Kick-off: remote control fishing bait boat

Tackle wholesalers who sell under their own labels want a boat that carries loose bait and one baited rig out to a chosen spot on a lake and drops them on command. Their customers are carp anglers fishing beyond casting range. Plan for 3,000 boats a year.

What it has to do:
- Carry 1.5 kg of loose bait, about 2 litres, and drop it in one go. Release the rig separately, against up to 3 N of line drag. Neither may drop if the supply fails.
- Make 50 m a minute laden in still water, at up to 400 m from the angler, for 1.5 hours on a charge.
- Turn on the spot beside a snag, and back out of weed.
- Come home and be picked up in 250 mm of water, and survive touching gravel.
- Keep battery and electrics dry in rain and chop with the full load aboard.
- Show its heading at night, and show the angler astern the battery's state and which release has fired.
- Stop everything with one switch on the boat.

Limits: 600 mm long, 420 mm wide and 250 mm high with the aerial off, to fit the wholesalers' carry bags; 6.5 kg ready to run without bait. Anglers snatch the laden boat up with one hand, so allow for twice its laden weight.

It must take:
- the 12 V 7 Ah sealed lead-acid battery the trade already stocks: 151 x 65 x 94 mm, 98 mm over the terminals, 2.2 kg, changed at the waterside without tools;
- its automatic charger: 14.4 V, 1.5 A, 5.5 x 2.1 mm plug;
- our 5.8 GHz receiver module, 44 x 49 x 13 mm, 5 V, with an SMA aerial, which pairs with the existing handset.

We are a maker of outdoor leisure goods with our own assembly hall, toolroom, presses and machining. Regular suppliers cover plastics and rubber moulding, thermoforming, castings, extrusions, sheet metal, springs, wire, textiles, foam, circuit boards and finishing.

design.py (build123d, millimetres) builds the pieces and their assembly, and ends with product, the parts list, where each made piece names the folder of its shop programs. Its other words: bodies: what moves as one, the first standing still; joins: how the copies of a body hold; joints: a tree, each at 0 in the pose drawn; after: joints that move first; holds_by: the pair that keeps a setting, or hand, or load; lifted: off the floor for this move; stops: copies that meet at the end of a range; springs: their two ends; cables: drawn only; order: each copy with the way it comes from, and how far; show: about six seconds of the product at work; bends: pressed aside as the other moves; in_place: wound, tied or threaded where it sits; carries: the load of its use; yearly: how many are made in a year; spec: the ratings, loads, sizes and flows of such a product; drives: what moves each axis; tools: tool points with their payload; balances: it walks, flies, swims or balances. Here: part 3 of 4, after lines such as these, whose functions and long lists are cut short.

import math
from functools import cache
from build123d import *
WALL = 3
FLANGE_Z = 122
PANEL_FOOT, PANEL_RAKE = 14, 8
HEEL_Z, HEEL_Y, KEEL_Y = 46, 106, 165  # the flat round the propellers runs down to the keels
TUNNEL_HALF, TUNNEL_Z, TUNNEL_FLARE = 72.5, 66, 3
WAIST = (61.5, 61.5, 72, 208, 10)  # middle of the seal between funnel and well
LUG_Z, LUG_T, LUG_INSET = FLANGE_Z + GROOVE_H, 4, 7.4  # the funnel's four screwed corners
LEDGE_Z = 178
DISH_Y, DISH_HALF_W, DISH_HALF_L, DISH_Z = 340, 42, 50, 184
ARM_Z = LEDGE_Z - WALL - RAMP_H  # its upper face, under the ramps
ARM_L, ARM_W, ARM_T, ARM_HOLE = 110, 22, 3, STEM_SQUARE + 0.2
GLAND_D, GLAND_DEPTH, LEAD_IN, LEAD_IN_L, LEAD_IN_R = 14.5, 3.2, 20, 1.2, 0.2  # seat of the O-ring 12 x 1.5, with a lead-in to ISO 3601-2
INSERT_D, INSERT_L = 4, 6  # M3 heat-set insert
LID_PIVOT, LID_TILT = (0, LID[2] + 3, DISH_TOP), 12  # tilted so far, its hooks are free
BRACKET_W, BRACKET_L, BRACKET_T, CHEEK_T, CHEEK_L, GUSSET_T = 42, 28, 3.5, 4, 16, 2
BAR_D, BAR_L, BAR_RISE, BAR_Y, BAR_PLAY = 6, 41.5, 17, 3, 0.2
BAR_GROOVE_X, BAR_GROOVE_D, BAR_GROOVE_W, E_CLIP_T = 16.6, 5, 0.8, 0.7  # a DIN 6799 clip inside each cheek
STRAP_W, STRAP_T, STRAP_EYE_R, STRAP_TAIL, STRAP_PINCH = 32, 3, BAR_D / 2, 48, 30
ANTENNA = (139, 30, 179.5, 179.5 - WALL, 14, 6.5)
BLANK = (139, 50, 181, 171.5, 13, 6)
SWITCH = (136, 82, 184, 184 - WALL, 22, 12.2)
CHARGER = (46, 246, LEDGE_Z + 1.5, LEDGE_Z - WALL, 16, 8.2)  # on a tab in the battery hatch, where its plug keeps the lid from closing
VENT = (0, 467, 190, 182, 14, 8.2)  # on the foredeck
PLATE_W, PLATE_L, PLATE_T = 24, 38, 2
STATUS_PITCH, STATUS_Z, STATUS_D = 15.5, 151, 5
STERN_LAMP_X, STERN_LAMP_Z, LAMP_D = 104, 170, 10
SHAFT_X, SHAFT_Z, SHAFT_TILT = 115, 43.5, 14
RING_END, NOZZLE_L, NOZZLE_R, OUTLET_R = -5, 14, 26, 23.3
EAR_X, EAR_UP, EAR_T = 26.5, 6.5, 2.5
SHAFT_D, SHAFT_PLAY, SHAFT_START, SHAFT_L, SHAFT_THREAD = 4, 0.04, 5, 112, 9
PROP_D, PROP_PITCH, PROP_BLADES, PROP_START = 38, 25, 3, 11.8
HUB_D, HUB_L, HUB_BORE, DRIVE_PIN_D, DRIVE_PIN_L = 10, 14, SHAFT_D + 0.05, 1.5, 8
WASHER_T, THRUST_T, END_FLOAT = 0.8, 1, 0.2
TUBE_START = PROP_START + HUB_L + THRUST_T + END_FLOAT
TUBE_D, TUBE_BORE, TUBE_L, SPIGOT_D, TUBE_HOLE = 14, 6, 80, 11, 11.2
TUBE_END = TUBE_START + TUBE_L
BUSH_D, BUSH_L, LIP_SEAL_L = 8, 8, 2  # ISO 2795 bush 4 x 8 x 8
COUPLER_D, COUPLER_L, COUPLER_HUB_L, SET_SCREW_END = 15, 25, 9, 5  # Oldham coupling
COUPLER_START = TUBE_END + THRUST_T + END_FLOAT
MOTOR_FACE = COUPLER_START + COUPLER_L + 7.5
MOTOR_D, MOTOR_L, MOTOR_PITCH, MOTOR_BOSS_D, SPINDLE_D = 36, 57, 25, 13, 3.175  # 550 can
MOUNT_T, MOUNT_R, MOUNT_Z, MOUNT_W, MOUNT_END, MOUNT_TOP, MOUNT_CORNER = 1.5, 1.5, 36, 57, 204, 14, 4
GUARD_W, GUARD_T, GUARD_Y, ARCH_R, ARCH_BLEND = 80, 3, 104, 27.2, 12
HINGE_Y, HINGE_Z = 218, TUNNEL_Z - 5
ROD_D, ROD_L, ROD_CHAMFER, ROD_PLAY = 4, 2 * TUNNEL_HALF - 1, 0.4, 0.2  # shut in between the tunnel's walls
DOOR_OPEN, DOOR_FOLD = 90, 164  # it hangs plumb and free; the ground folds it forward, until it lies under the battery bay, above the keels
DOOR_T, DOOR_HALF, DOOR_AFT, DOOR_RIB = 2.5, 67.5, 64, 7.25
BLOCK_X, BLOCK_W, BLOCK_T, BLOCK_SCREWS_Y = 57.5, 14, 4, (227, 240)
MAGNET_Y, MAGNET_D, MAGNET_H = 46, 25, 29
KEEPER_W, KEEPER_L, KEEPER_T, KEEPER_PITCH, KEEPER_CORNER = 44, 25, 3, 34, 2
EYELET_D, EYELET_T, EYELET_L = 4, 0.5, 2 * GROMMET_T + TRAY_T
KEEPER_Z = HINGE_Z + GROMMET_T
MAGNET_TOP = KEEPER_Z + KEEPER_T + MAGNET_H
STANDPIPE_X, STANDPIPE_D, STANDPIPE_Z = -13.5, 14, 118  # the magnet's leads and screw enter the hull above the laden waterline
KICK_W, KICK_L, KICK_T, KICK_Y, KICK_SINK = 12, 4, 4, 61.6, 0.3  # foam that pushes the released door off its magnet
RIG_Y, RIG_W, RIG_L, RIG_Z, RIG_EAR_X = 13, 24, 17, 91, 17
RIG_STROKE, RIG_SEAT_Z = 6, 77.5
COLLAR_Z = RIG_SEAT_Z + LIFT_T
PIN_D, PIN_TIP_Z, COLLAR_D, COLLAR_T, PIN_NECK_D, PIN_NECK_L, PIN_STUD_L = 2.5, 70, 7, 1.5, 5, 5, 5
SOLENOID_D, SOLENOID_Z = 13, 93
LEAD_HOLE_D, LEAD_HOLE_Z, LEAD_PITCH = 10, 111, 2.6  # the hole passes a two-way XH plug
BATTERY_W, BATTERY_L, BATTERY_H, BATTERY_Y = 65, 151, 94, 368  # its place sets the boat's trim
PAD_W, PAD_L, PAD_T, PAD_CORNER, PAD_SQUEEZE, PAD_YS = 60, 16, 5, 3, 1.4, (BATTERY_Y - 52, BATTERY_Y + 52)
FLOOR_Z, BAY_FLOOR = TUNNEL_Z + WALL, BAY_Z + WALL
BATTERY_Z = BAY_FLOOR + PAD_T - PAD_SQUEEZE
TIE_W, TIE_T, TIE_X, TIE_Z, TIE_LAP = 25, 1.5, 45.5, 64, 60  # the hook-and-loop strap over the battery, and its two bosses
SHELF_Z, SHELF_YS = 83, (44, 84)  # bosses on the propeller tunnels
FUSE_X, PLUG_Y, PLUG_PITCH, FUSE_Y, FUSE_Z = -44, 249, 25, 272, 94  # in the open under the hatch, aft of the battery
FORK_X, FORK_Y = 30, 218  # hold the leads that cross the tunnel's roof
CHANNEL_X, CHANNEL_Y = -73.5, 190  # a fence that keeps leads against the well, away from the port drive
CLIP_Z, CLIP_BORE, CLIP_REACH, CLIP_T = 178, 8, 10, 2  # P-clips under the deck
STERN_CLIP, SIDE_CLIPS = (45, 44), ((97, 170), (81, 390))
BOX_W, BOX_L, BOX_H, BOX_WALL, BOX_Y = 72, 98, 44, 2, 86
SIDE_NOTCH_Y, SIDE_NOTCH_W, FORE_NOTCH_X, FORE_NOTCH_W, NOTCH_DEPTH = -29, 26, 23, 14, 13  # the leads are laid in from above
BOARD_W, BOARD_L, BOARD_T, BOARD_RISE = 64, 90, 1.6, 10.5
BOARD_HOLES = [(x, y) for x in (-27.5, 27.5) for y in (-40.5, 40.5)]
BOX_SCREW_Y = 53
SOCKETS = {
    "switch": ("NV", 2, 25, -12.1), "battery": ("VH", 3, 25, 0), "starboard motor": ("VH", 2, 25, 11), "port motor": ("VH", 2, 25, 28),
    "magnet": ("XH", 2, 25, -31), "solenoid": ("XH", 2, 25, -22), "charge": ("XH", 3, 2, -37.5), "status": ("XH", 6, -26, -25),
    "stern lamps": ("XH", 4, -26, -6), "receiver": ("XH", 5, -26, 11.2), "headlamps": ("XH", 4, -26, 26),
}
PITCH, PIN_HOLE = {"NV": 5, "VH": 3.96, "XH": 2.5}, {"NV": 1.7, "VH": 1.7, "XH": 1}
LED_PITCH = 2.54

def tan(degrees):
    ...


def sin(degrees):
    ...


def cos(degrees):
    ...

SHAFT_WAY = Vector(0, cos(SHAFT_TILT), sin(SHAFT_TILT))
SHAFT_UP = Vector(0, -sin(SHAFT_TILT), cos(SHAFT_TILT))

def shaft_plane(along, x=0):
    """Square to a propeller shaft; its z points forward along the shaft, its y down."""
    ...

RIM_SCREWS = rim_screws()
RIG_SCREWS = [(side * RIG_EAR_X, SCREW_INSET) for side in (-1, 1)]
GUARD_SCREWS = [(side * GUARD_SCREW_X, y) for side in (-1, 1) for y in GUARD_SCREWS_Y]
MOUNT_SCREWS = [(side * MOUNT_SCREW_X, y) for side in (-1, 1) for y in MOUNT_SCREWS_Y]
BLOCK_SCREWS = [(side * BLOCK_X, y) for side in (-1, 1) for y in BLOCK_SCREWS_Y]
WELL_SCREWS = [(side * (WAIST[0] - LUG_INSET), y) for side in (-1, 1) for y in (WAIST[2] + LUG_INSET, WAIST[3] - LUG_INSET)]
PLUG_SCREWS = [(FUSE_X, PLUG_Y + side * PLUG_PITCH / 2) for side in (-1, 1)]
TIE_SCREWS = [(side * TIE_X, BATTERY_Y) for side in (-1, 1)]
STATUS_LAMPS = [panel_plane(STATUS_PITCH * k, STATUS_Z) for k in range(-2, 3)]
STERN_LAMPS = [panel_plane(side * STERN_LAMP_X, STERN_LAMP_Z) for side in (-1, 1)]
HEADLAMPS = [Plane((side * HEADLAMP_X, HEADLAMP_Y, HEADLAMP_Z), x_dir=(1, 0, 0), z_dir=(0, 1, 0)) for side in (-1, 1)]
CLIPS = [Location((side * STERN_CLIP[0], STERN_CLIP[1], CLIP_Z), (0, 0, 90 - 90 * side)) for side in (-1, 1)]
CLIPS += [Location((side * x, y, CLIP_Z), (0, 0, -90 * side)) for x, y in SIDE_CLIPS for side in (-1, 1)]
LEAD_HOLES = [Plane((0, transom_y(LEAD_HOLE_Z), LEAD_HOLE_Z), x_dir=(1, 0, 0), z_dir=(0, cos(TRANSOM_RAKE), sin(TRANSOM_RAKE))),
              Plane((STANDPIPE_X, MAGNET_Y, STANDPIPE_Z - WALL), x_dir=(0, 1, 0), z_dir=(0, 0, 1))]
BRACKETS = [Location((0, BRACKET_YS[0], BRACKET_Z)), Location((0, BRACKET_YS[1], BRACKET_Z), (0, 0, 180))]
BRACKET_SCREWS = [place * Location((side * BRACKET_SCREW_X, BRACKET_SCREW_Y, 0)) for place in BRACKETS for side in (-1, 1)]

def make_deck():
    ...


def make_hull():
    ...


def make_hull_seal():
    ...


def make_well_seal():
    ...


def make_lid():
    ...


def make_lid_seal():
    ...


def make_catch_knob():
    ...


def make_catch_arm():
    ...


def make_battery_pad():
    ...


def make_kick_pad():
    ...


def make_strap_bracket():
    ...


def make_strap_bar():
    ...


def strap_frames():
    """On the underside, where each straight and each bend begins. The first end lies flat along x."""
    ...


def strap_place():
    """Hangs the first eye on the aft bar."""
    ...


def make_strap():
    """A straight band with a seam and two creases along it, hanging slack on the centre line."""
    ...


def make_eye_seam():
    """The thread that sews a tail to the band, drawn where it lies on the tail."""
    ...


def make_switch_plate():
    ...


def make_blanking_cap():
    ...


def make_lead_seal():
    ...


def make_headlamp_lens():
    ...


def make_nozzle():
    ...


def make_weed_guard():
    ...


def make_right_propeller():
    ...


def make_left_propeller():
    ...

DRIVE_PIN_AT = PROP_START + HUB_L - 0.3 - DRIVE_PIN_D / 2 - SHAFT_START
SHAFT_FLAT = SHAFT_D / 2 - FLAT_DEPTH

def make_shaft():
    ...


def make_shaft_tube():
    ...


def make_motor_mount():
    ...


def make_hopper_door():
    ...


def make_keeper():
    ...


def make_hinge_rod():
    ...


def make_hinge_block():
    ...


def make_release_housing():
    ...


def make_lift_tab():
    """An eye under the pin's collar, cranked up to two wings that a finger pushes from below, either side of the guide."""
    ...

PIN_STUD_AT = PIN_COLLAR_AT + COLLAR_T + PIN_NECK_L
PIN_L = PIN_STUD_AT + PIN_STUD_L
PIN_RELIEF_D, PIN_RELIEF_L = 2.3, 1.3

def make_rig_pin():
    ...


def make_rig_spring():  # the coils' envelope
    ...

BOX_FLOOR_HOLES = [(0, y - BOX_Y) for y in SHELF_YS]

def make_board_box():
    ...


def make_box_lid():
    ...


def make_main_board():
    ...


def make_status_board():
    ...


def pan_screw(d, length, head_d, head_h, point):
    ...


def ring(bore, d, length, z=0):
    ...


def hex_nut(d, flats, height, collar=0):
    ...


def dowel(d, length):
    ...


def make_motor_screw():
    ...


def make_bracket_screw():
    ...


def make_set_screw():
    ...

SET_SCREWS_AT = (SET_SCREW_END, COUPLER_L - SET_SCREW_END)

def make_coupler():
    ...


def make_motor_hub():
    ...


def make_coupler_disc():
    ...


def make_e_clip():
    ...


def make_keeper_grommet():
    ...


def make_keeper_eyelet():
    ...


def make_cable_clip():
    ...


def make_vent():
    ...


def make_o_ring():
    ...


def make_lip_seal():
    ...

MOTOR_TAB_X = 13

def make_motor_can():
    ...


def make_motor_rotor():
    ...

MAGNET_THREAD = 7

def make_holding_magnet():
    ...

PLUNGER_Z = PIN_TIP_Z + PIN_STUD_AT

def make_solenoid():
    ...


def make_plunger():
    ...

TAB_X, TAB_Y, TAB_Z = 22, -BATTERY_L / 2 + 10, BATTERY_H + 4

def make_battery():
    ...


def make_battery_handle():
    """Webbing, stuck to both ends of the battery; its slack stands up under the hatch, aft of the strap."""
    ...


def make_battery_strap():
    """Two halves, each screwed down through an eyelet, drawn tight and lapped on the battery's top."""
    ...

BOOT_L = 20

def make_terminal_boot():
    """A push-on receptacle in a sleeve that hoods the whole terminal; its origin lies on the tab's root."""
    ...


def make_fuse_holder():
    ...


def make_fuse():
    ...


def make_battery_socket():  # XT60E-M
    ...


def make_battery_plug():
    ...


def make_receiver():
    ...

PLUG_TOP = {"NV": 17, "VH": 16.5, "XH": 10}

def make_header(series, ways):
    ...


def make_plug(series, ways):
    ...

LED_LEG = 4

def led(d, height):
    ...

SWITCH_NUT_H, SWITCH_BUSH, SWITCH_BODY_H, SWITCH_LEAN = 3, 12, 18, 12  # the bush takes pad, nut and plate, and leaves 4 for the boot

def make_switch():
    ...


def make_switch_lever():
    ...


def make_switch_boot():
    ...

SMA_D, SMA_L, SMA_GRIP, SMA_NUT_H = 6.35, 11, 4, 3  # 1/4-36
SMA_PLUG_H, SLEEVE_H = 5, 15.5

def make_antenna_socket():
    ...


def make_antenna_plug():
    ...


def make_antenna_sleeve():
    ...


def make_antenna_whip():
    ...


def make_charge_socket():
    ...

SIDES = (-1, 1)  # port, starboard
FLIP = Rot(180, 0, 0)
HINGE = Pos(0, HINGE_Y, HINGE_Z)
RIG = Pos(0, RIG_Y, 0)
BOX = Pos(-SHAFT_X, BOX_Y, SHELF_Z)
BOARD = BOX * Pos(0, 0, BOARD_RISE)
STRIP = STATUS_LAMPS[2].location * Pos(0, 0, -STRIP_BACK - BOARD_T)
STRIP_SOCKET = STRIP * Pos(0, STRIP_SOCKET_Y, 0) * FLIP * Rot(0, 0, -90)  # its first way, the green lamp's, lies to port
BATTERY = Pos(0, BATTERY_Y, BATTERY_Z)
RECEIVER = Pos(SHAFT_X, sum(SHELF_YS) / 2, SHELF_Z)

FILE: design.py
STATUS_SEAT, LAMP_SEAT = (Pos(0, 0, -WALL - 1.05 - (d / 2 + 0.4) * tan(PANEL_RAKE)) for d in (STATUS_D, LAMP_D))
HEADLAMP_SEAT = Pos(0, 0, -11)
SWITCH_PIVOT = (*SWITCH[:2], SWITCH[3] + SWITCH_BUSH)
SWITCH_PLATE_Z = SWITCH[2] + SWITCH_NUT_H
ANTENNA_Z = ANTENNA[3] + SMA_L - SMA_GRIP
CATCH_END = Pos(0, DISH_Y, ARM_Z - ARM_T)


def on_shaft(along, side):
    return shaft_plane(along, side * SHAFT_X).location


def nozzle_place(side):
    return on_shaft(RING_END, side) * FLIP


def socket_place(name):
    return BOARD * Pos(*SOCKETS[name][2:], BOARD_T)


def sockets(series, ways):
    return [name for name, socket in SOCKETS.items() if socket[:2] == (series, ways)]


def point(place, x=0, y=0, z=0):
    return (place * Pos(x, y, z)).position


def lead(d, colour, *corners):
    """A cable along straight runs, each corner bent round."""
    corners = [Vector(c) for c in corners]
    ways = [(b - a).normalized() for a, b in zip(corners, corners[1:])]
    through = [(corners[0], ways[0])]
    for corner, before, after in zip(corners[1:], ways, ways[1:]):
        reach = max(max(3.6 * d, 5) * tan(before.get_angle(after) / 2), 1)
        through += [(corner - before * reach, before), (corner + after * reach, after)]
    through.append((corners[-1], ways[-1]))
    return {"d": d, "finish": colour + " plastic", "through": [["frame", [round(v, 2) for v in p], [round(v, 3) for v in way]] for p, way in through]}


def pin(name, k, z=None):
    """The mouth of a plug's way k on the main board, or the point over it at height z."""
    series, ways = SOCKETS[name][:2]
    at = point(socket_place(name), 0, PITCH[series] * (k - (ways - 1) / 2), PLUG_TOP[series])
    return at if z is None else Vector(at.X, at.Y, z)


def to_board(d, colour, name, k, *corners):
    """A lead that runs on level from its last corner, and down into its plug."""
    return lead(d, colour, *corners, pin(name, k, Vector(corners[-1]).Z), pin(name, k))


def bundled(k, *trunk):
    """The corners of lead k in a round bundle that starts level."""
    trunk = [Vector(corner) for corner in trunk]
    ways = [(b - a).normalized() for a, b in zip(trunk, trunk[1:])]
    offset = (ways[0].cross(Vector(0, 0, 1)) * cos(137.5 * k) + Vector(0, 0, sin(137.5 * k))) * 0.78 * math.sqrt(k + 0.5)
    corners = [trunk[0] + offset]
    for corner, before, after in zip(trunk[1:], ways, ways[1:]):
        mitre = (before + after).normalized()
        corners.append(corner + offset - before * (offset.dot(mitre) / before.dot(mitre)))
        offset -= mitre * 2 * offset.dot(mitre)
    return corners + [trunk[-1] + offset]


POWER, THIN, POLES = 2.2, 1.2, ((0, "red"), (1, "black"))  # over the insulation of 1 and 0.25 mm2
SIDE_WAY = point(BOX, BOX_W / 2, SIDE_NOTCH_Y, BOX_H - NOTCH_DEPTH / 2 + 0.5)
FORE_WAY = point(BOX, FORE_NOTCH_X, BOX_L / 2, BOX_H - NOTCH_DEPTH / 2 + 0.5)

def hull_loom():
    """Short leads without slack, laid in the forks and behind the fence."""
    tab_y, tab_z, plug_top, cups, holder = BATTERY_Y + TAB_Y - BOOT_L, BATTERY_Z + TAB_Z - 0.4, FUSE_Z + 11, FUSE_Z - 9, FUSE_Z + 4

    def fenced(column, row):
        x, z, way = CHANNEL_X + 2.6 + 2.4 * column, FLOOR_Z + 5 + 2.6 * row, FORE_WAY + (2.4 * column + 1.2, 0, 2.4 * row - 1.2)
        return [(x, FORK_Y, z), (x, CHANNEL_Y - 16, z), way + (0, 14, 0), way]

    cables = [
        # battery to its plug, which stays with it; socket, fuse, board
        *[lead(POWER, colour, (x, tab_y, tab_z), (x, tab_y - 14, tab_z), (FUSE_X, y, tab_z - 16), (FUSE_X, y, plug_top))
          for colour, x, y in (("red", -TAB_X, PLUG_Y + 3.5), ("black", TAB_X, PLUG_Y - 3.5))],
        lead(POWER, "red", (FUSE_X - 4.5, PLUG_Y + 3.5, cups), (FUSE_X - 17, PLUG_Y + 3.5, cups), (FUSE_X - 17, FUSE_Y + 12, holder), (FUSE_X - 6, FUSE_Y + 12, holder)),
        to_board(POWER, "red", "battery", 0, (FUSE_X - 6, FUSE_Y + 24, holder), (CHANNEL_X + 2.6, FUSE_Y + 24, holder), (CHANNEL_X + 2.6, PLUG_Y - 6, holder - 6), *fenced(0, 1)),
        to_board(POWER, "black", "battery", 2, (FUSE_X - 4.5, PLUG_Y - 3.5, cups), (CHANNEL_X + 2.6, PLUG_Y - 3.5, cups), *fenced(0, 0)),
    ]
    for k, colour in enumerate(("red", "black", "white", "yellow")):
        step = THIN * (k - 1.5)
        cables += [to_board(THIN, colour, "receiver", k, point(RECEIVER, -22, 2 * step, 7), point(RECEIVER, -38 + step, 2 * step, 7),
                            (77 + step, 62 + step, SIDE_WAY.Z - 2), SIDE_WAY + (0, 5 + step, -2))]
    for k, colour in POLES:
        apart, z = 2 * k - 1, FLOOR_Z + 5 + 2.6 * k
        tab = lambda side, out: point(on_shaft(MOTOR_FACE + MOTOR_L + 7 + out, side), apart * MOTOR_TAB_X)
        transom, standpipe = (lambda out, hole=hole: point(hole.location, apart * LEAD_PITCH / 2, 0, out) for hole in LEAD_HOLES)
        port_way = FORE_WAY + (1.2 * apart - 3, 0, -1.2)
        cables += [
            to_board(POWER, colour, "port motor", k, tab(-1, 0), tab(-1, 12), tab(-1, 12) + (0, 0, 24), port_way + (0, 20, 0), port_way),
            to_board(POWER, colour, "starboard motor", k, tab(1, 0), tab(1, 12 + 3 * k), (84, 232 + 3 * k, 92), (62, FORK_Y, z + 10), (FORK_X + 12, FORK_Y, z), *fenced(1, k)),
            to_board(THIN, colour, "magnet", k, standpipe(MAGNET_TOP - STANDPIPE_Z + WALL) + (3, 0, 0), standpipe(-5), standpipe(11), SIDE_WAY + (6, apart - 7, -4)),
            to_board(THIN, colour, "solenoid", k, transom(-3), transom(12), (-30, 33 + apart, 120), SIDE_WAY + (10, apart + 6, -5)),
        ]
    return cables


def deck_loom():
    """Clipped under the deck and gathered in the port stern clip. From there one bight in the stern bay, where nothing moves,
    lets the deck lie upside down astern of the hull while the box is opened and the deck's own five plugs are pulled.
    The aerial lead has a bight of its own, from the starboard stern clip."""
    eye = lambda k, along=0: point(CLIPS[k], along, -CLIP_REACH, -CLIP_BORE / 2 - CLIP_T / 2)
    gather = eye(0) + (-14, 0, 0)
    bight = [gather, gather + (85, 0, 0), gather + (85, 0, -36), gather + (4, 0, -36), SIDE_WAY + (11, 0, 0), SIDE_WAY]
    across = [eye(1) + (14, 0, 0), eye(1) + (-2 * STERN_CLIP[0] - 27, 0, 0), gather + (-13, 0, 0), *bight[1:]]
    leg = lambda place, k, out: point(place, (k - 0.5) * LED_PITCH, 0, -LED_LEG - out)
    leads = []  # diameter, colour, plug, way, trunk, corners before the trunk
    for k, y in enumerate((-9, 9)):
        tab = Vector(SWITCH[0], SWITCH[1] + y, SWITCH[3] - SWITCH_BODY_H - 8)
        leads += [(POWER, "red", "switch", k, across, [tab, tab + (0, 0, -11), tab + (-22, 0, -11), eye(1) + (40, 8 + 3 * k, -8)])]
    for k, colour in POLES:
        tag = Vector(CHARGER[0], CHARGER[1] + 3 * k - 1.5, CHARGER[2] - 13)
        run = [eye(3, along) + (-2, 0, 0.2 - 1.7 * k) for along in (-10, 10)]
        leads += [(1.6, colour, "charge", 2 * k, across, [tag, tag + (0, 0, -10), *run, (run[1].X, across[0].Y + 2, run[1].Z)])]
        for n, (side, trunk) in enumerate(zip(SIDES, (bight, across))):
            stern, bow, entry = STERN_LAMPS[n].location * LAMP_SEAT, HEADLAMPS[n].location * HEADLAMP_SEAT, trunk[0]
            aft = [eye(clip + n, side * along) + (0, 0, 1.3 * k - 2) for clip in (4, 2) for along in (-10, 10)]
            leads += [(THIN, colour, "stern lamps", 2 * n + k, trunk, [leg(stern, k, 0), leg(stern, k, entry.Y - leg(stern, k, 0).Y + 1.3 * k)]),
                      (THIN, colour, "headlamps", 2 * n + k, trunk, [leg(bow, k, 0), leg(bow, k, 20), *aft, (aft[-1].X, entry.Y, aft[-1].Z)])]
    for k, colour in enumerate(("green", "orange", "red", "blue", "white", "black")):
        way = lambda out: point(STRIP_SOCKET, 0, PITCH["XH"] * (k - 2.5), PLUG_TOP["XH"] + out)
        leads += [(THIN, colour, "status", k, bight, [way(0), way(6 + k), (gather.X - 10, way(6 + k).Y - 3, way(0).Z - 4), gather + (-12, 2, k - 3)])]
    cables = [to_board(d, colour, name, way, *corners, *bundled(k, *trunk)) for k, (d, colour, name, way, trunk, corners) in enumerate(leads)]
    jack, clip = point(RECEIVER, -22, -12, 7), eye(1) + (0, 0, -2.8)
    coax = [jack, jack + (-52, 0, 0), jack + (-52, 0, 22), jack + (-30, 0, 22), jack + (-30, 0, 44), clip + (-27, 4, -21), clip + (-27, 0, 0), clip + (18, 0, 0),
            (ANTENNA[0] - 20, ANTENNA[1] + 3, ANTENNA[3] - 32), (*ANTENNA[:2], ANTENNA[3] - 32), (*ANTENNA[:2], ANTENNA[3] - 9)]
    return cables + [lead(1.8, "grey", *coax)]


if __name__ == "__main__":
    screw, long_screw = pan_screw(2.9, 9.5, 5.5, 2.4, 2.3), pan_screw(2.9, 13, 5.5, 2.4, 2.3)
    m3 = pan_screw(3, 8, 5.6, 2.4, 0.36)
    lock_nut, washer, penny_washer = hex_nut(4, 7, 3.2, 1.8), ring(4.3, 9, WASHER_T), ring(3.2, 15, 1)
    small_led, large_led = led(STATUS_D, 8.6), led(LAMP_D, 13.5)
    flange_under, plate_under = FLANGE_Z - WALL, HEEL_Z - GUARD_T
    keeper_screws = [(x, MAGNET_Y) for x in (-KEEPER_PITCH / 2, KEEPER_PITCH / 2)]
    tails = [strap_place() * strap_frames()[k] * Pos(STRAP_TAIL / 2, 0, STRAP_T) for k in (0, -3)]
    motor_screws = [on_shaft(MOTOR_FACE - MOUNT_T, s) * Pos(k * MOTOR_PITCH / 2, 0, 0) * FLIP for s in SIDES for k in SIDES]

    assembly = Compound(children=[
        Location() * make_hull(),  # Hull-1
        Location() * make_deck(),  # Deck-1
        Pos(0, 0, FLANGE_Z) * make_hull_seal(),  # Hull seal-1
        Pos(0, 0, FLANGE_Z) * make_well_seal(),  # Well seal-1
        *[Pos(x, y, flange_under) * FLIP * screw for x, y in RIM_SCREWS],  # Hull screw
        *[Pos(x, y, LUG_Z + LUG_T) * long_screw for x, y in WELL_SCREWS],  # Well screw

        *[on_shaft(TUBE_START, s) * make_shaft_tube() for s in SIDES],  # Shaft tube
        *[on_shaft(TUBE_START + z, s) * ring(SHAFT_D, BUSH_D + 0.03, BUSH_L) for s in SIDES for z in (LIP_SEAL_L, TUBE_L - BUSH_L - LIP_SEAL_L)],  # Shaft bush
        *[on_shaft(z, s) * make_lip_seal() for s in SIDES for z in (TUBE_START, TUBE_END - LIP_SEAL_L)],  # Shaft seal
        *[on_shaft(SHAFT_START, s) * make_shaft() for s in SIDES],  # Propeller shaft
        *[on_shaft(SHAFT_START + DRIVE_PIN_AT, s) * Pos(-DRIVE_PIN_L / 2, 0, 0) * Rot(0, 90, 0) * dowel(DRIVE_PIN_D + 0.01, DRIVE_PIN_L) for s in SIDES],  # Drive pin
        on_shaft(PROP_START, -1) * make_left_propeller(),  # Left propeller-1
        on_shaft(PROP_START, 1) * make_right_propeller(),  # Right propeller-1
        *[on_shaft(PROP_START, s) * FLIP * lock_nut for s in SIDES],  # Propeller nut
        *[on_shaft(z, s) * ring(4.3, 12, THRUST_T) for s in SIDES for z in (TUBE_START - THRUST_T, TUBE_END)],  # Thrust washer
        *[on_shaft(COUPLER_START, s) * make_coupler() for s in SIDES],  # Coupler
        *[on_shaft(COUPLER_START + COUPLER_L / 2, s) * make_coupler_disc() for s in SIDES],  # Coupler disc
        *[on_shaft(COUPLER_START + COUPLER_L, s) * Rot(0, 180, 0) * make_motor_hub() for s in SIDES],  # Motor hub
        *[on_shaft(COUPLER_START + z, s) * Pos(0, -flat - 4, 0) * Rot(90, 0, 0) * make_set_screw() for s in SIDES for z, flat in zip(SET_SCREWS_AT, (SHAFT_FLAT, SPINDLE_D / 2 - 0.4))],  # Set screw
        *[on_shaft(MOTOR_FACE, s) * make_motor_can() for s in SIDES],  # Motor can
        *[on_shaft(MOTOR_FACE, s) * make_motor_rotor() for s in SIDES],  # Motor rotor
        *[Pos(s * SHAFT_X, 0, 0) * make_motor_mount() for s in SIDES],  # Motor mount
        *[place * ring(3.2, 7, 0.5) for place in motor_screws],  # Motor washer
        *[place * Pos(0, 0, 0.5) * make_motor_screw() for place in motor_screws],  # Motor screw
        *[Pos(s * SHAFT_X + x, y, MOUNT_Z + MOUNT_T) * screw for s in SIDES for x, y in MOUNT_SCREWS],  # Mount screw
        *[Pos(s * SHAFT_X, 0, 0) * make_weed_guard() for s in SIDES],  # Weed guard
        *[Pos(s * SHAFT_X + x, y, plate_under) * FLIP * screw for s in SIDES for x, y in GUARD_SCREWS],  # Guard screw
        *[nozzle_place(s) * make_nozzle() for s in SIDES],  # Nozzle
        *[nozzle_place(s) * Pos(k * EAR_X, EAR_UP, EAR_T) * screw for s in SIDES for k in SIDES],  # Nozzle screw

        HINGE * make_hopper_door(),  # Hopper door-1
        Pos(0, MAGNET_Y, KEEPER_Z) * make_keeper(),  # Keeper-1
        *[Pos(x, y, KEEPER_Z - EYELET_L) * make_keeper_grommet() for x, y in keeper_screws],  # Keeper grommet
        *[Pos(x, y, KEEPER_Z - EYELET_L) * make_keeper_eyelet() for x, y in keeper_screws],  # Keeper eyelet
        *[Pos(x, y, KEEPER_Z - EYELET_L - EYELET_T) * FLIP * m3 for x, y in keeper_screws],  # Keeper screw
        Pos(0, KICK_Y, HINGE_Z + DOOR_T - KICK_SINK) * make_kick_pad(),  # Kick pad-1
        HINGE * Pos(-ROD_L / 2, 0, 0) * Rot(0, 90, 0) * make_hinge_rod(),  # Hinge rod-1
        *[HINGE * Pos(s * BLOCK_X, 0, 0) * make_hinge_block() for s in SIDES],  # Hinge block
        *[Pos(x, y, TUNNEL_Z - BLOCK_T) * FLIP * long_screw for x, y in BLOCK_SCREWS],  # Hinge screw
        Pos(0, MAGNET_Y, KEEPER_Z + KEEPER_T) * make_holding_magnet(),  # Holding magnet-1
        Pos(0, MAGNET_Y, STANDPIPE_Z) * washer,  # Magnet washer-1
        Pos(0, MAGNET_Y, STANDPIPE_Z + WASHER_T) * pan_screw(4, 30, 8, 3.1, 0.48),  # Magnet screw-1

        RIG * make_release_housing(),  # Release housing-1
        RIG * Pos(0, 0, SOLENOID_Z) * make_solenoid(),  # Solenoid coil-1
        RIG * Pos(0, 0, PLUNGER_Z) * make_plunger(),  # Solenoid plunger-1
        RIG * Pos(0, 0, PIN_TIP_Z) * make_rig_pin(),  # Rig pin-1
        RIG * make_lift_tab(),  # Lift tab-1
        RIG * Pos(0, 0, COLLAR_Z + COLLAR_T) * make_rig_spring(),  # Rig spring-1
        *[Pos(x, y, flange_under - EAR_T) * FLIP * screw for x, y in RIG_SCREWS],  # Release screw
        *[hole.location * FLIP * make_lead_seal() for hole in LEAD_HOLES],  # Lead seal

        BOX * make_board_box(),  # Board box-1
        *[BOX * Pos(x, y, BOX_WALL) * screw for x, y in BOX_FLOOR_HOLES],  # Box screw
        BOARD * make_main_board(),  # Main board-1
        *[BOARD * Pos(x, y, BOARD_T) * screw for x, y in BOARD_HOLES],  # Board screw
        BOX * Pos(0, 0, BOX_H) * make_box_lid(),  # Box lid-1
        *[BOX * Pos(0, s * BOX_SCREW_Y, BOX_H + BOX_WALL) * screw for s in SIDES],  # Box lid screw
        *[socket_place(name) * make_header("VH", 2) for name in sockets("VH", 2)],  # Power header
        *[socket_place(name) * make_plug("VH", 2) for name in sockets("VH", 2)],  # Power plug
        socket_place("battery") * make_header("VH", 3),  # Supply header-1
        socket_place("battery") * make_plug("VH", 3),  # Supply plug-1
        socket_place("switch") * make_header("NV", 2),  # Switch header-1
        socket_place("switch") * make_plug("NV", 2),  # Switch plug-1
        *[socket_place(name) * make_header("XH", 2) for name in sockets("XH", 2)],  # Coil header
        *[socket_place(name) * make_plug("XH", 2) for name in sockets("XH", 2)],  # Coil plug
        socket_place("charge") * make_header("XH", 3),  # Charge header-1
        socket_place("charge") * make_plug("XH", 3),  # Charge plug-1
        *[socket_place(name) * make_header("XH", 4) for name in sockets("XH", 4)],  # Signal header
        *[socket_place(name) * make_plug("XH", 4) for name in sockets("XH", 4)],  # Signal plug
        socket_place("receiver") * make_header("XH", 5),  # Receiver header-1
        socket_place("receiver") * make_plug("XH", 5),  # Receiver plug-1
        *[place * make_header("XH", 6) for place in (socket_place("status"), STRIP_SOCKET)],  # Status header
        *[place * make_plug("XH", 6) for place in (socket_place("status"), STRIP_SOCKET)],  # Status plug
        RECEIVER * make_receiver(),  # Receiver-1
        *[Pos(SHAFT_X, y, SHELF_Z + 2) * screw for y in SHELF_YS],  # Receiver screw
        Pos(FUSE_X, PLUG_Y, FUSE_Z) * make_battery_socket(),  # Battery socket-1
        Pos(FUSE_X, PLUG_Y, FUSE_Z + 2) * make_battery_plug(),  # Battery plug-1
        Pos(FUSE_X, FUSE_Y, FUSE_Z) * make_fuse_holder(),  # Fuse holder-1
        Pos(FUSE_X, FUSE_Y + 18, FUSE_Z + 20) * make_fuse(),  # Fuse-1
        *[Pos(x, y, FUSE_Z + 2) * screw for x, y in PLUG_SCREWS + [(FUSE_X, FUSE_Y)]],  # Holder screw
        BATTERY * make_battery(),  # Battery-1
        BATTERY * make_battery_handle(),  # Battery handle-1
        *[Pos(0, y, BAY_FLOOR) * make_battery_pad() for y in PAD_YS],  # Battery pad
        *[BATTERY * Pos(s * TAB_X, TAB_Y, TAB_Z) * make_terminal_boot() for s in SIDES],  # Terminal boot
        Pos(0, BATTERY_Y, 0) * make_battery_strap(),  # Battery strap-1
        *[Pos(x, y, TIE_Z + TIE_T) * penny_washer for x, y in TIE_SCREWS],  # Cradle washer
        *[Pos(x, y, TIE_Z + TIE_T + 1) * long_screw for x, y in TIE_SCREWS],  # Cradle screw

        Pos(0, 0, LEDGE_Z) * make_lid_seal(),  # Lid seal-1
        Location() * make_lid(),  # Battery lid-1
        Pos(0, DISH_Y, DISH_Z) * make_catch_knob(),  # Catch knob-1
        Pos(0, DISH_Y, DISH_Z - GLAND_DEPTH + 1) * make_o_ring(),  # Catch seal-1
        CATCH_END * FLIP * ring(3, INSERT_D, INSERT_L, -INSERT_L),  # Catch insert-1
        CATCH_END * make_catch_arm(),  # Catch arm-1
        CATCH_END * FLIP * penny_washer,  # Catch washer-1
        CATCH_END * Pos(0, 0, -1) * FLIP * m3,  # Catch screw-1

        *[place * make_strap_bracket() for place in BRACKETS],  # Strap bracket
        *[place * Pos(0, BAR_Y, BAR_RISE) * Rot(0, 90, 0) * make_strap_bar() for place in BRACKETS],  # Strap bar
        *[place * Pos(s * BAR_GROOVE_X - E_CLIP_T / 2, BAR_Y, BAR_RISE) * Rot(0, 90, 0) * make_e_clip() for place in BRACKETS for s in SIDES],  # Bar clip
        *[place * Pos(0, 0, BRACKET_T) * make_bracket_screw() for place in BRACKET_SCREWS],  # Bracket screw
        *[place * Pos(0, 0, -WALL) * FLIP * ring(4.3, 9, WASHER_T) for place in BRACKET_SCREWS],  # Bracket washer
        *[place * Pos(0, 0, -WALL - WASHER_T) * FLIP * lock_nut for place in BRACKET_SCREWS],  # Bracket nut
        strap_place() * make_strap(),  # Strap-1
        *[place * make_eye_seam() for place in tails],  # Eye seam

        STRIP * make_status_board(),  # Status board-1
        STATUS_LAMPS[0].location * STATUS_SEAT * small_led,  # Green lamp-1
        STATUS_LAMPS[1].location * STATUS_SEAT * small_led,  # Amber lamp-1
        STATUS_LAMPS[2].location * STATUS_SEAT * small_led,  # Red lamp-1
        STATUS_LAMPS[3].location * STATUS_SEAT * small_led,  # Hopper lamp-1
        STATUS_LAMPS[4].location * STATUS_SEAT * small_led,  # Rig lamp-1
        *[lamp.location * LAMP_SEAT * large_led for lamp in STERN_LAMPS],  # Stern lamp
        *[lamp.location * HEADLAMP_SEAT * large_led for lamp in HEADLAMPS],  # Headlamp
        *[lamp.location * make_headlamp_lens() for lamp in HEADLAMPS],  # Headlamp lens

        Pos(*SWITCH[:2], SWITCH[3]) * make_switch(),  # Switch body-1
        Pos(SWITCH_PIVOT) * Rot(SWITCH_LEAN, 0, 0) * make_switch_lever(),  # Switch lever-1
        Pos(SWITCH[:3]) * hex_nut(12, 16, SWITCH_NUT_H),  # Switch nut-1
        Pos(*SWITCH[:2], SWITCH_PLATE_Z) * make_switch_plate(),  # Switch plate-1
        Pos(*SWITCH[:2], SWITCH_PLATE_Z + PLATE_T) * make_switch_boot(),  # Switch boot-1
        Pos(*ANTENNA[:2], ANTENNA[3]) * make_antenna_socket(),  # Antenna socket-1
        Pos(ANTENNA[:3]) * hex_nut(SMA_D, 9, SMA_NUT_H),  # Antenna nut-1
        Pos(*ANTENNA[:2], ANTENNA_Z) * make_antenna_plug(),  # Antenna plug-1
        Pos(*ANTENNA[:2], ANTENNA_Z + SMA_PLUG_H) * make_antenna_sleeve(),  # Antenna sleeve-1
        Pos(*ANTENNA[:2], ANTENNA_Z + SMA_PLUG_H + SLEEVE_H) * make_antenna_whip(),  # Antenna whip-1
        Pos(BLANK[:3]) * make_blanking_cap(),  # Blanking cap-1
        Pos(CHARGER[:3]) * make_charge_socket(),  # Charge socket-1
        Pos(*CHARGER[:2], CHARGER[3]) * FLIP * hex_nut(8, 11, 2),  # Charge socket nut-1
        Pos(VENT[:3]) * make_vent(),  # Vent-1
        Pos(*VENT[:2], VENT[3]) * FLIP * hex_nut(8, 11, 2),  # Vent nut-1
        *[place * make_cable_clip() for place in CLIPS],  # Cable clip
        *[place * Pos(0, 0, -CLIP_T) * FLIP * screw for place in CLIPS],  # Clip screw
    ])


def made(folder, material, finish, **more):
    return {"folder": folder, "material": material, "finish": finish, **more}


def bought(name, finish, material, grams, **more):
    return {"bought": name, "finish": finish, "material": material, "grams": grams, **more}


def standard(name):
    return {"bought": name, "finish": "stainless steel", "material": "stainless steel 304"}


def thread(male, d, pitch, start, end):
    return {"male": male, "d": d, "pitch": pitch, "from": list(start), "to": list(end)}


def copies(name, first, last=None):
    return [f"{name}-{k}" for k in range(first, (last or first) + 1)]


def put(what, way=(0, 0, 1), travel=20, **more):
    return {"put": [what] if isinstance(what, str) else what, "from": [round(v, 4) for v in way], "travel": travel, **more}


def group(name, first, *steps):
    return {"group": name, "steps": [{"put": [first] if isinstance(first, str) else first}, *steps]}


UP, DOWN, AFT, FORE = (0, 0, 1), (0, 0, -1), -SHAFT_WAY, SHAFT_WAY
OUT = Vector(0, -1, 0)
GLOSS, BLACK = "#0b0b0d plastic", "#161618 plastic"
DRIVES = ((1, -1, "port", "Left propeller-1"), (2, 1, "starboard", "Right propeller-1"))
MOTOR = "DC motor 550, 12 V 25 W, 7000 rpm, with suppression capacitors"
SOLENOID = "sealed tubular pull solenoid 13 x 26, IP67, 12 V 30 W for pulses, 6 mm stroke"
COUPLING = "Oldham coupling 15 x 25, bores 4 and 3.175, 0.8 N m, takes 1 mm and 3 degrees"
TOGGLE = "toggle switch 12 V 15 A, bush M12 x 0.75, 12 long, booted lever"
WHIP = "whip antenna 5.8 GHz, SMA"
STATUS_NAMES = ["Green lamp-1", "Amber lamp-1", "Red lamp-1", "Hopper lamp-1", "Rig lamp-1"]
CONNECTORS = [(kind, k) for kind, count in (("Power", 2), ("Supply", 1), ("Switch", 1), ("Coil", 2), ("Charge", 1), ("Signal", 2), ("Receiver", 1), ("Status", 1)) for k in range(1, count + 1)]


def drive_steps(n, side, propeller_copy):
    """The tube is packed with grease, and bonded in; the motor goes on last, and its coupling finds the shaft."""
    aft, fore = 2 * n - 1, 2 * n
    return [
        group(f"{side} tube", f"Shaft tube-{n}", put(f"Shaft bush-{aft}", AFT, 15), put(f"Shaft bush-{fore}", FORE, 15), put(f"Shaft seal-{aft}", AFT, 8), put(f"Shaft seal-{fore}", FORE, 8)),
        put(f"@{side} tube", AFT, 130),
        group(f"{side} shaft", f"Propeller shaft-{n}", put(f"Drive pin-{n}", (1, 0, 0), 10), put(propeller_copy, AFT, 25), put(f"Propeller nut-{n}", AFT, 10), put(f"Thrust washer-{aft}", FORE, 100)),
        put(f"@{side} shaft", AFT, 130), put(f"Thrust washer-{fore}", FORE, 15),
        group(f"{side} motor", f"Motor mount-{n}", put([f"Motor can-{n}", f"Motor rotor-{n}"], FORE, 25), put(copies("Motor washer", aft, fore), AFT, 5),
              put(copies("Motor screw", aft, fore), AFT, 10), put([f"Coupler-{n}", f"Coupler disc-{n}", f"Motor hub-{n}"], AFT, 15), put(f"Set screw-{fore}", SHAFT_UP, 8)),
        {"put": [f"@{side} motor"], "path": [list(FORE * 12), [0, 0, 100]]}, put(copies("Mount screw", 4 * n - 3, 4 * n)), put(f"Set screw-{aft}", SHAFT_UP, 8),
    ]


product = {
    "name": "Bait boat",
    "yearly": 3000,
    "pieces": {
        "Hull": made("hull", "ABS", "#15181b plastic"),
        "Deck": made("deck", "ABS", GLOSS),
        "Hull seal": made("hull_seal", "silicone", "white rubber"),
        "Well seal": made("well_seal", "silicone", "white rubber"),
        "Shaft tube": made("shaft_tube", "brass C360", "brass"),
        "Propeller shaft": made("shaft", "stainless steel 303", "stainless steel", threads=[thread(True, 4, 0.7, (0, 0, 0), (0, 0, SHAFT_THREAD))]),
        "Left propeller": made("left_propeller", "PA6-GF30", BLACK),
        "Right propeller": made("right_propeller", "PA6-GF30", BLACK),
        "Motor mount": made("motor_mount", "galvanised steel DX51D", "zinc steel"),
        "Weed guard": made("weed_guard", "ABS", GLOSS),
        "Nozzle": made("nozzle", "ABS", BLACK),
        "Hopper door": made("hopper_door", "ABS", GLOSS),
        "Keeper": made("keeper", "stainless steel 430", "stainless steel", threads=[thread(False, 3, 0.5, (x, 0, 0), (x, 0, KEEPER_T)) for x in (-KEEPER_PITCH / 2, KEEPER_PITCH / 2)]),
        "Hinge rod": made("hinge_rod", "stainless spring steel 301", "stainless steel"),
        "Hinge block": made("hinge_block", "acetal (POM)", BLACK),
        "Release housing": made("release_housing", "ABS", GLOSS),
        "Rig pin": made("rig_pin", "stainless steel 303", "stainless steel", threads=[thread(True, 3, 0.5, (0, 0, PIN_L), (0, 0, PIN_STUD_AT + PIN_RELIEF_L))]),
        "Lift tab": made("lift_tab", "acetal (POM)", BLACK),
        "Rig spring": made("rig_spring", "stainless steel 304", "stainless steel"),
        "Lead seal": made("lead_seal", "rubber EPDM", "black rubber"),
        "Board box": made("board_box", "ABS", BLACK),
        "Box lid": made("box_lid", "ABS", BLACK),
        "Main board": made("main_board", "FR4", "green plastic"),
        "Status board": made("status_board", "FR4", "green plastic"),
        "Battery pad": made("battery_pad", "foam", "dark grey rubber"),
        "Kick pad": made("kick_pad", "foam", "dark grey rubber"),
        "Lid seal": made("lid_seal", "foam", "black rubber"),  # closed-cell EPDM
        "Battery lid": made("battery_lid", "ABS", GLOSS),
        "Catch knob": made("catch_knob", "PA6-GF30", BLACK),
        "Catch arm": made("catch_arm", "stainless steel 304", "stainless steel"),
        "Strap bracket": made("strap_bracket", "PA6-GF30", GLOSS),
        "Strap bar": made("strap_bar", "stainless steel 303", "stainless steel"),
        "Strap": made("strap", "fabric", "#2b2d31 fabric"),  # polyester webbing with a grained PVC coat, which neither rots nor stretches when wet
        "Headlamp lens": made("headlamp_lens", "PC", "clear"),
        "Switch plate": made("switch_plate", "ABS", GLOSS),
        "Blanking cap": made("blanking_cap", "rubber EPDM", "black rubber"),

        **{f"{name} screw": standard("TAPPING 2.9x9.5") for name in ("Hull", "Mount", "Guard", "Nozzle", "Box", "Board", "Box lid", "Receiver", "Holder", "Release", "Clip")},
        **{f"{name} screw": standard("TAPPING 2.9x13") for name in ("Well", "Hinge", "Cradle")},
        "Bracket screw": standard("ISO10642 M4x14"),
        # these five, and the rig pin's stud, go in with threadlocker
        "Motor screw": standard("ISO4762 M3x6"),
        "Keeper screw": standard("ISO7045 M3x8"),
        "Catch screw": standard("ISO7045 M3x8"),
        "Magnet screw": standard("ISO7045 M4x30"),
        "Set screw": standard("ISO4026 M3x4"),
        "Propeller nut": standard("ISO10511 M4"),
        "Bracket nut": standard("ISO10511 M4"),
        "Bracket washer": standard("ISO7089 M4"),
        "Motor washer": standard("ISO7089 M3"),
        "Drive pin": bought("spring pin ISO 8752 1.5 x 8", "stainless steel", "stainless spring steel 301", 0.1),  # drawn solid, as it sits in its hole
        "Bar clip": standard("DIN6799 5"),
        **{name: bought(COUPLING, "aluminium", "aluminium 6061-T6", 4, threads=[thread(False, 3, 0.5, (0, -COUPLER_D / 2, SET_SCREW_END), (0, -bore / 2, SET_SCREW_END))])
           for name, bore in (("Coupler", SHAFT_D), ("Motor hub", SPINDLE_D))},
        "Coupler disc": bought(COUPLING, BLACK, "acetal (POM)", 1.3),
        "Keeper grommet": bought("rubber grommet, bore 4, for a 5.5 hole in 2 mm", "black rubber", "rubber EPDM", 0.2),
        "Keeper eyelet": bought("flanged eyelet 3.2 x 4 x 5 for grommet mounts", "stainless steel", "stainless steel 304", 0.3),
        "Cable clip": bought("nylon P-clip 8", BLACK, "PA6", 0.5),
        "Vent": bought("pressure-equalising vent M8 x 1 with PTFE membrane and face seal, IP67", BLACK, "PA6", 1.5, threads=[thread(True, 8, 1, (0, 0, 0), (0, 0, -12))]),
        "Battery handle": bought("self-adhesive carrying handle, polyester webbing 16 x 265, 10 kg", "red plastic", "PET", 3),
        "Battery strap": bought("two-part hook-and-loop strap 25 x 160 and 25 x 160, with eyelets", "black fabric", "fabric", 7),
        "Terminal boot": bought("push-on receptacle 4.8 x 0.8, 15 A, fully insulated, with terminal hood", "blue plastic", "PVC", 1.5),
        "Eye seam": bought("bonded polyester thread Tex 135, box stitch", "#2b2d31 fabric", "fabric", 0.2),
        "Catch insert": {"bought": "INSERT M3x6"},
        "Thrust washer": bought("nylon washer 4.3 x 12 x 1", "white plastic", "PA6", 0.1),
        "Magnet washer": {"bought": "NYLON M4"},
        "Catch seal": {"bought": "ORING 12x1.5", "material": "rubber EPDM"},
        **{f"{name} washer": bought("penny washer 3.2 x 15 x 1", "stainless steel", "stainless steel 304", 1.3) for name in ("Catch", "Cradle")},
        "Shaft bush": bought("oiled sintered bronze bush 4 x 8 x 8", "bronze", "sintered bronze", 2),
        "Shaft seal": bought("rotary shaft lip seal 4 x 8 x 2", "black rubber", "rubber NBR", 0.2),
        "Motor can": bought(MOTOR, "zinc steel", "steel DC01", 145, threads=[thread(False, 3, 0.5, (x, 0, 0), (x, 0, 5)) for x in (-MOTOR_PITCH / 2, MOTOR_PITCH / 2)]),
        "Motor rotor": bought(MOTOR, "steel", "steel C45", 80),
        "Holding magnet": bought("potted, nickel-plated permanent holding magnet 25 x 29, 80 N, IP67, with release coil 12 V 4 W", "nickel", "mild steel S235", 80,
                                 threads=[thread(False, 4, 0.7, (0, 0, MAGNET_H), (0, 0, MAGNET_H - MAGNET_THREAD))]),
        "Solenoid coil": bought(SOLENOID, "nickel", "stainless steel 430", 16),
        "Solenoid plunger": bought(SOLENOID, "stainless steel", "stainless steel 430", 3, threads=[thread(False, 3, 0.5, (0, 0, 0), (0, 0, PIN_STUD_L + 1))]),
        "Battery": bought("sealed lead-acid battery 12 V 7 Ah, 151 x 65 x 94", "dark grey plastic", "ABS", 2200),
        "Battery socket": bought("panel socket XT60E-M, 30 A", "yellow plastic", "PA6", 5),
        "Battery plug": bought("XT60 plug 30 A", "yellow plastic", "PA6", 4),
        "Fuse holder": bought("blade fuse holder 30 A with screw tab", BLACK, "PA6", 8),
        "Fuse": bought("blade fuse 10 A", "red plastic", "PA6", 1.5),
        "Receiver": bought("radio receiver module 5.8 GHz, 4 channels, 5 V 0.3 W", "dark grey plastic", "ABS", 16),
        **{f"{kind} {part}": bought(f"JST {series} connector {part}, {ways} ways, {amps} A", "white plastic", "PA6", 0.3 * ways)
           for kind, series, ways, amps in (("Power", "VH", 2, 10), ("Supply", "VH", 3, 10), ("Switch", "NV", 2, 10), ("Coil", "XH", 2, 3), ("Charge", "XH", 3, 3),
                                            ("Signal", "XH", 4, 3), ("Receiver", "XH", 5, 3), ("Status", "XH", 6, 3)) for part in ("header", "plug")},
        "Green lamp": {"bought": "LED 5", "finish": "#20f070 plastic"},
        "Amber lamp": {"bought": "LED 5", "finish": "#ffa820 plastic"},
        "Red lamp": {"bought": "LED 5", "finish": "#ff2018 plastic"},
        "Hopper lamp": {"bought": "LED 5", "finish": "clear"},

        "Rig lamp": {"bought": "LED 5", "finish": "clear"},
        "Stern lamp": bought("blue LED 10 mm, 3 V 20 mA", "#1878ff plastic", "PC", 1),
        "Headlamp": bought("white LED 10 mm, 3 V 20 mA", "white plastic", "PC", 1),
        "Switch body": bought(TOGGLE, BLACK, "bakelite", 22, threads=[thread(True, 12, 0.75, (0, 0, 0), (0, 0, SWITCH_BUSH))]),
        "Switch lever": bought(TOGGLE, "black rubber", "brass C360", 3),  # drawn with the tip of the boot that covers it
        "Switch nut": bought("panel nut M12 x 0.75", "blackened steel", "brass C360", 3, threads=[thread(False, 12, 0.75, (0, 0, 0), (0, 0, SWITCH_NUT_H))]),
        "Switch boot": bought("sealing boot nut M12 x 0.75 for toggle switches", "black rubber", "silicone", 3, threads=[thread(False, 12, 0.75, (0, 0, 0), (0, 0, 6))]),
        "Antenna socket": bought("SMA bulkhead socket 1/4-36, thread 11 long, on 320 of RG178", "brass", "brass C360", 4, threads=[thread(True, SMA_D, 0.706, (0, 0, 0), (0, 0, SMA_L))]),
        "Antenna nut": bought("SMA panel nut 1/4-36", "blackened steel", "brass C360", 1, threads=[thread(False, SMA_D, 0.706, (0, 0, 0), (0, 0, SMA_NUT_H))]),
        "Antenna plug": bought(WHIP, "brass", "brass C360", 1.3, threads=[thread(False, SMA_D, 0.706, (0, 0, 0), (0, 0, SMA_GRIP))]),
        "Antenna sleeve": bought(WHIP, "chrome", "brass C360", 6),
        "Antenna whip": bought(WHIP, "black rubber", "TPU", 7),
        "Charge socket": bought("sealed DC socket 5.5 x 2.1, 5 A, IP67, M8 x 1", BLACK, "PA6", 3, threads=[thread(True, 8, 1, (0, 0, 0), (0, 0, -8))]),
        **{f"{name} nut": bought("panel nut M8 x 1", "nickel", "brass C360", 1, threads=[thread(False, 8, 1, (0, 0, 0), (0, 0, 2))]) for name in ("Charge socket", "Vent")},
    },
    "bodies": {
        "frame": ["Hull-1"],
        **{f"{side} screw": [f"{name}-{n}" for name in ("Propeller shaft", "Drive pin", "Propeller nut", "Coupler", "Coupler disc", "Motor hub", "Motor rotor")] + [prop] + copies("Set screw", 2 * n - 1, 2 * n)
           for n, _, side, prop in DRIVES},
        "door": ["Hopper door-1", "Keeper-1", "Kick pad-1", *[f"Keeper {part}-{n}" for part in ("screw", "grommet", "eyelet") for n in (1, 2)]],
        "pin": ["Rig pin-1", "Solenoid plunger-1", "Lift tab-1"],
        "lid": ["Battery lid-1", "Catch seal-1"],
        "catch": ["Catch knob-1", "Catch insert-1", "Catch arm-1", "Catch washer-1", "Catch screw-1"],
        "lever": ["Switch lever-1"],
    },
    "joins": [
        *[[f"Shaft tube-{n}", "Hull-1", "glue"] for n in (1, 2)],
        *[[f"Shaft {part}-{k}", f"Shaft tube-{(k + 1) // 2}", "press"] for part in ("bush", "seal") for k in range(1, 5)],
        *[[f"Drive pin-{n}", f"Propeller shaft-{n}", "press"] for n in (1, 2)],
        *[[f"Bar clip-{k}", f"Strap bar-{(k + 1) // 2}", "snap"] for k in range(1, 5)],
        *[[f"Keeper grommet-{n}", "Hopper door-1", "snap"] for n in (1, 2)],
        ["Lift tab-1", "Rig pin-1", "press"], ["Catch insert-1", "Catch knob-1", "press"],
        *[[f"Eye seam-{n}", "Strap-1", "sew"] for n in (1, 2)],
        *[[f"{kind} header-{k}", "Main board-1", "solder"] for kind, k in CONNECTORS],
        ["Status header-2", "Status board-1", "solder"],
        *[[f"{kind} plug-{k}", f"{kind} header-{k}", "press"] for kind, k in CONNECTORS + [("Status", 2)]],  # they latch, and pull out by hand
        *[[lamp, "Status board-1", "solder"] for lamp in STATUS_NAMES],
        *[[lamp, "Deck-1", "glue"] for lamp in STATUS_NAMES + copies("Stern lamp", 1, 2) + copies("Headlamp lens", 1, 2) + ["Lid seal-1"]],
        *[[f"Headlamp-{n}", f"Headlamp lens-{n}", "glue"] for n in (1, 2)],
        ["Battery pad-1", "Hull-1", "glue"], ["Battery pad-2", "Hull-1", "glue"], ["Kick pad-1", "Hopper door-1", "glue"],  # self-adhesive
        ["Battery handle-1", "Battery-1", "glue"],
        ["Battery-1", "Battery pad-1", "rests"], ["Battery-1", "Battery pad-2", "rests"],
        ["Fuse-1", "Fuse holder-1", "press"], ["Battery plug-1", "Battery socket-1", "press"], *[[f"Terminal boot-{n}", "Battery-1", "press"] for n in (1, 2)],  # held by their sprung contacts, and pulled by hand
        ["Blanking cap-1", "Deck-1", "snap"], ["Lead seal-1", "Hull-1", "snap"], ["Lead seal-2", "Hull-1", "snap"],
        # screwed on a bed of silicone sealant, which shuts their holes and lets go for a repair; not a structural glue
        *[[name, "Deck-1", "glue"] for name in ("Strap bracket-1", "Strap bracket-2", "Switch nut-1", "Antenna nut-1")],
    ],
    "joints": [
        *[{"name": f"{side} propeller", "type": "hinge", "on": "frame", "moves": f"{side} screw", "at": list(on_shaft(TUBE_START + TUBE_L / 2, s).position), "axis": list(SHAFT_WAY)}
          for _, s, side, _ in DRIVES],
        # shut by hand; a pulse in the magnet's coil cancels its hold, and the kick pad and the bait open it. The well is wet, and needs no seal.
        {"name": "hopper door", "type": "hinge", "on": "frame", "moves": "door", "at": [0, HINGE_Y, HINGE_Z], "axis": [1, 0, 0], "range": [0, DOOR_FOLD],
         "holds_by": ["Holding magnet-1", "Keeper-1"], "lifted": True},
        # a finger lifts the pin by its tab, with 0.8 N, to hang the line on or free it; the solenoid only releases it
        {"name": "rig release", "type": "slide", "on": "frame", "moves": "pin", "at": [0, RIG_Y, SOLENOID_Z], "axis": [0, 0, 1], "range": [0, RIG_STROKE]},
        # With the strap laid aside, its front is raised by the catch's grip. At the end of this range the hooks are free, and the lid is lifted right off.
        # It stays off while the battery is charged, to let the gas out.
        {"name": "lid", "type": "hinge", "on": "frame", "moves": "lid", "at": list(LID_PIVOT), "axis": [1, 0, 0], "range": [0, LID_TILT], "after": {"catch": 90}, "holds_by": "hand"},
        # locked, the gasket also presses the arm on its ramps
        {"name": "catch", "type": "hinge", "on": "lid", "moves": "catch", "at": [0, DISH_Y, DISH_Z], "axis": [0, 0, 1], "range": [0, 90], "holds_by": ["Catch seal-1", "Catch knob-1"]},
        {"name": "power switch", "type": "hinge", "on": "frame", "moves": "lever", "at": list(SWITCH_PIVOT), "axis": [-1, 0, 0], "range": [0, 2 * SWITCH_LEAN],
         "holds_by": ["Switch body-1", "Switch lever-1"]},
    ],
    "stops": [
        {"joint": "hopper door", "at": 0, "between": ["Keeper-1", "Holding magnet-1"]},
        {"joint": "hopper door", "at": DOOR_FOLD, "between": ["Hopper door-1", "Hull-1"]},
        {"joint": "rig release", "at": 0, "between": ["Lift tab-1", "Release housing-1"]},
        {"joint": "rig release", "at": RIG_STROKE, "between": ["Solenoid plunger-1", "Solenoid coil-1"]},
        {"joint": "lid", "at": 0, "between": ["Battery lid-1", "Lid seal-1"]},
        {"joint": "catch", "at": 0, "between": ["Catch arm-1", "Battery lid-1"]},
        {"joint": "catch", "at": 90, "between": ["Catch arm-1", "Battery lid-1"]},
    ],
    "bends": [["Strap-1", "Battery lid-1"], ["Strap-1", "Catch knob-1"]],  # the strap is limp and is lifted aside, not sprung
    "springs": [{"copy": "Rig spring-1", "from": ["pin", [0, RIG_Y, COLLAR_Z + COLLAR_T]], "to": ["frame", [0, RIG_Y, SOLENOID_Z]]}],
    # The motors give 0.016 N m an ampere. Under way a propeller with its seals asks 0.021 N m, 1.3 A; the bridges limit a stall to 3.5 A,
    # and the controller, which reads that current, cuts it after two seconds. The solenoid is rated for pulses under a second.
    "drives": [
        *[{"joint": f"{side} propeller", "by": [f"Motor can-{n}", f"Motor rotor-{n}"], "rated": 0.022, "peak": 0.05, "speed": 5500 * 6} for n, _, side, _ in DRIVES],
        {"joint": "rig release", "by": ["Solenoid coil-1", "Solenoid plunger-1"], "rated": 2.5, "peak": 5, "speed": 60},
    ],
    "tools": [{"on": "Hopper door-1", "at": [0, (WAIST[2] + WAIST[3]) / 2, KEEPER_Z], "payload_kg": 1.5}],
    "balances": True,  # it swims; ashore it stands on its keels
    "carries": [{"on": ["Hopper door-1"], "newtons": 15}],
    # Supply rails and what hangs on them:
    # 12 V: lead-acid battery 7 Ah, XT60 plug, 10 A fuse, 1 mm2 leads to J1, and by J10 through the toggle switch (the stop: it cuts everything);
    #   2.8 A running, 10 A for a pulse with both motors stalled. A diode across the rail blows the fuse if the battery is reversed.
    #   port and starboard motor: one DRV8874 bridge each, limited to 3.5 A, by 1 mm2 pairs from J2 and J3
    #   magnet's release coil (0.35 A) and rig solenoid (2.5 A), both pulsed: one MOSFET with a flyback diode each, by 0.25 mm2 pairs from J4 and J5
    #   stern lamps and headlamps (17 mA each): one AO3400A for each pair, from J7 and J9
    #   charge socket: by the outer ways of the three-way J11 and a 2 A resettable fuse to the battery's side of the switch, so that an automatic charger (14.4 V, 1.5 A) sees the battery; battery voltage: a divider to the controller
    # 5 V: LM78M05 on the main board, 0.12 A: ATtiny1616, receiver (J8, with its coaxial lead to the SMA socket), five status lamps (J6)
    # There are no brakes and no encoders.
    # Leads end on the motors and the switch in insulated push-on receptacles, which are not drawn
    "cables": hull_loom() + deck_loom(),
    "order": [
        {"put": ["Hull-1"]},
        *[step for n, _, side, prop in DRIVES for step in drive_steps(n, side, prop)],
        # each lead seal sits on its coil's leads; the plug goes through the hole first, and the seal is drawn in after it
        put("Lead seal-2", DOWN, 60), put("Holding magnet-1", DOWN, 35), put("Magnet washer-1"), put("Magnet screw-1", UP, 35),
        # the pin is pressed through the tab by the plunger's end, until its collar seats; spring and coil go on after
        group("rig pin", "Rig pin-1", put("Solenoid plunger-1")),
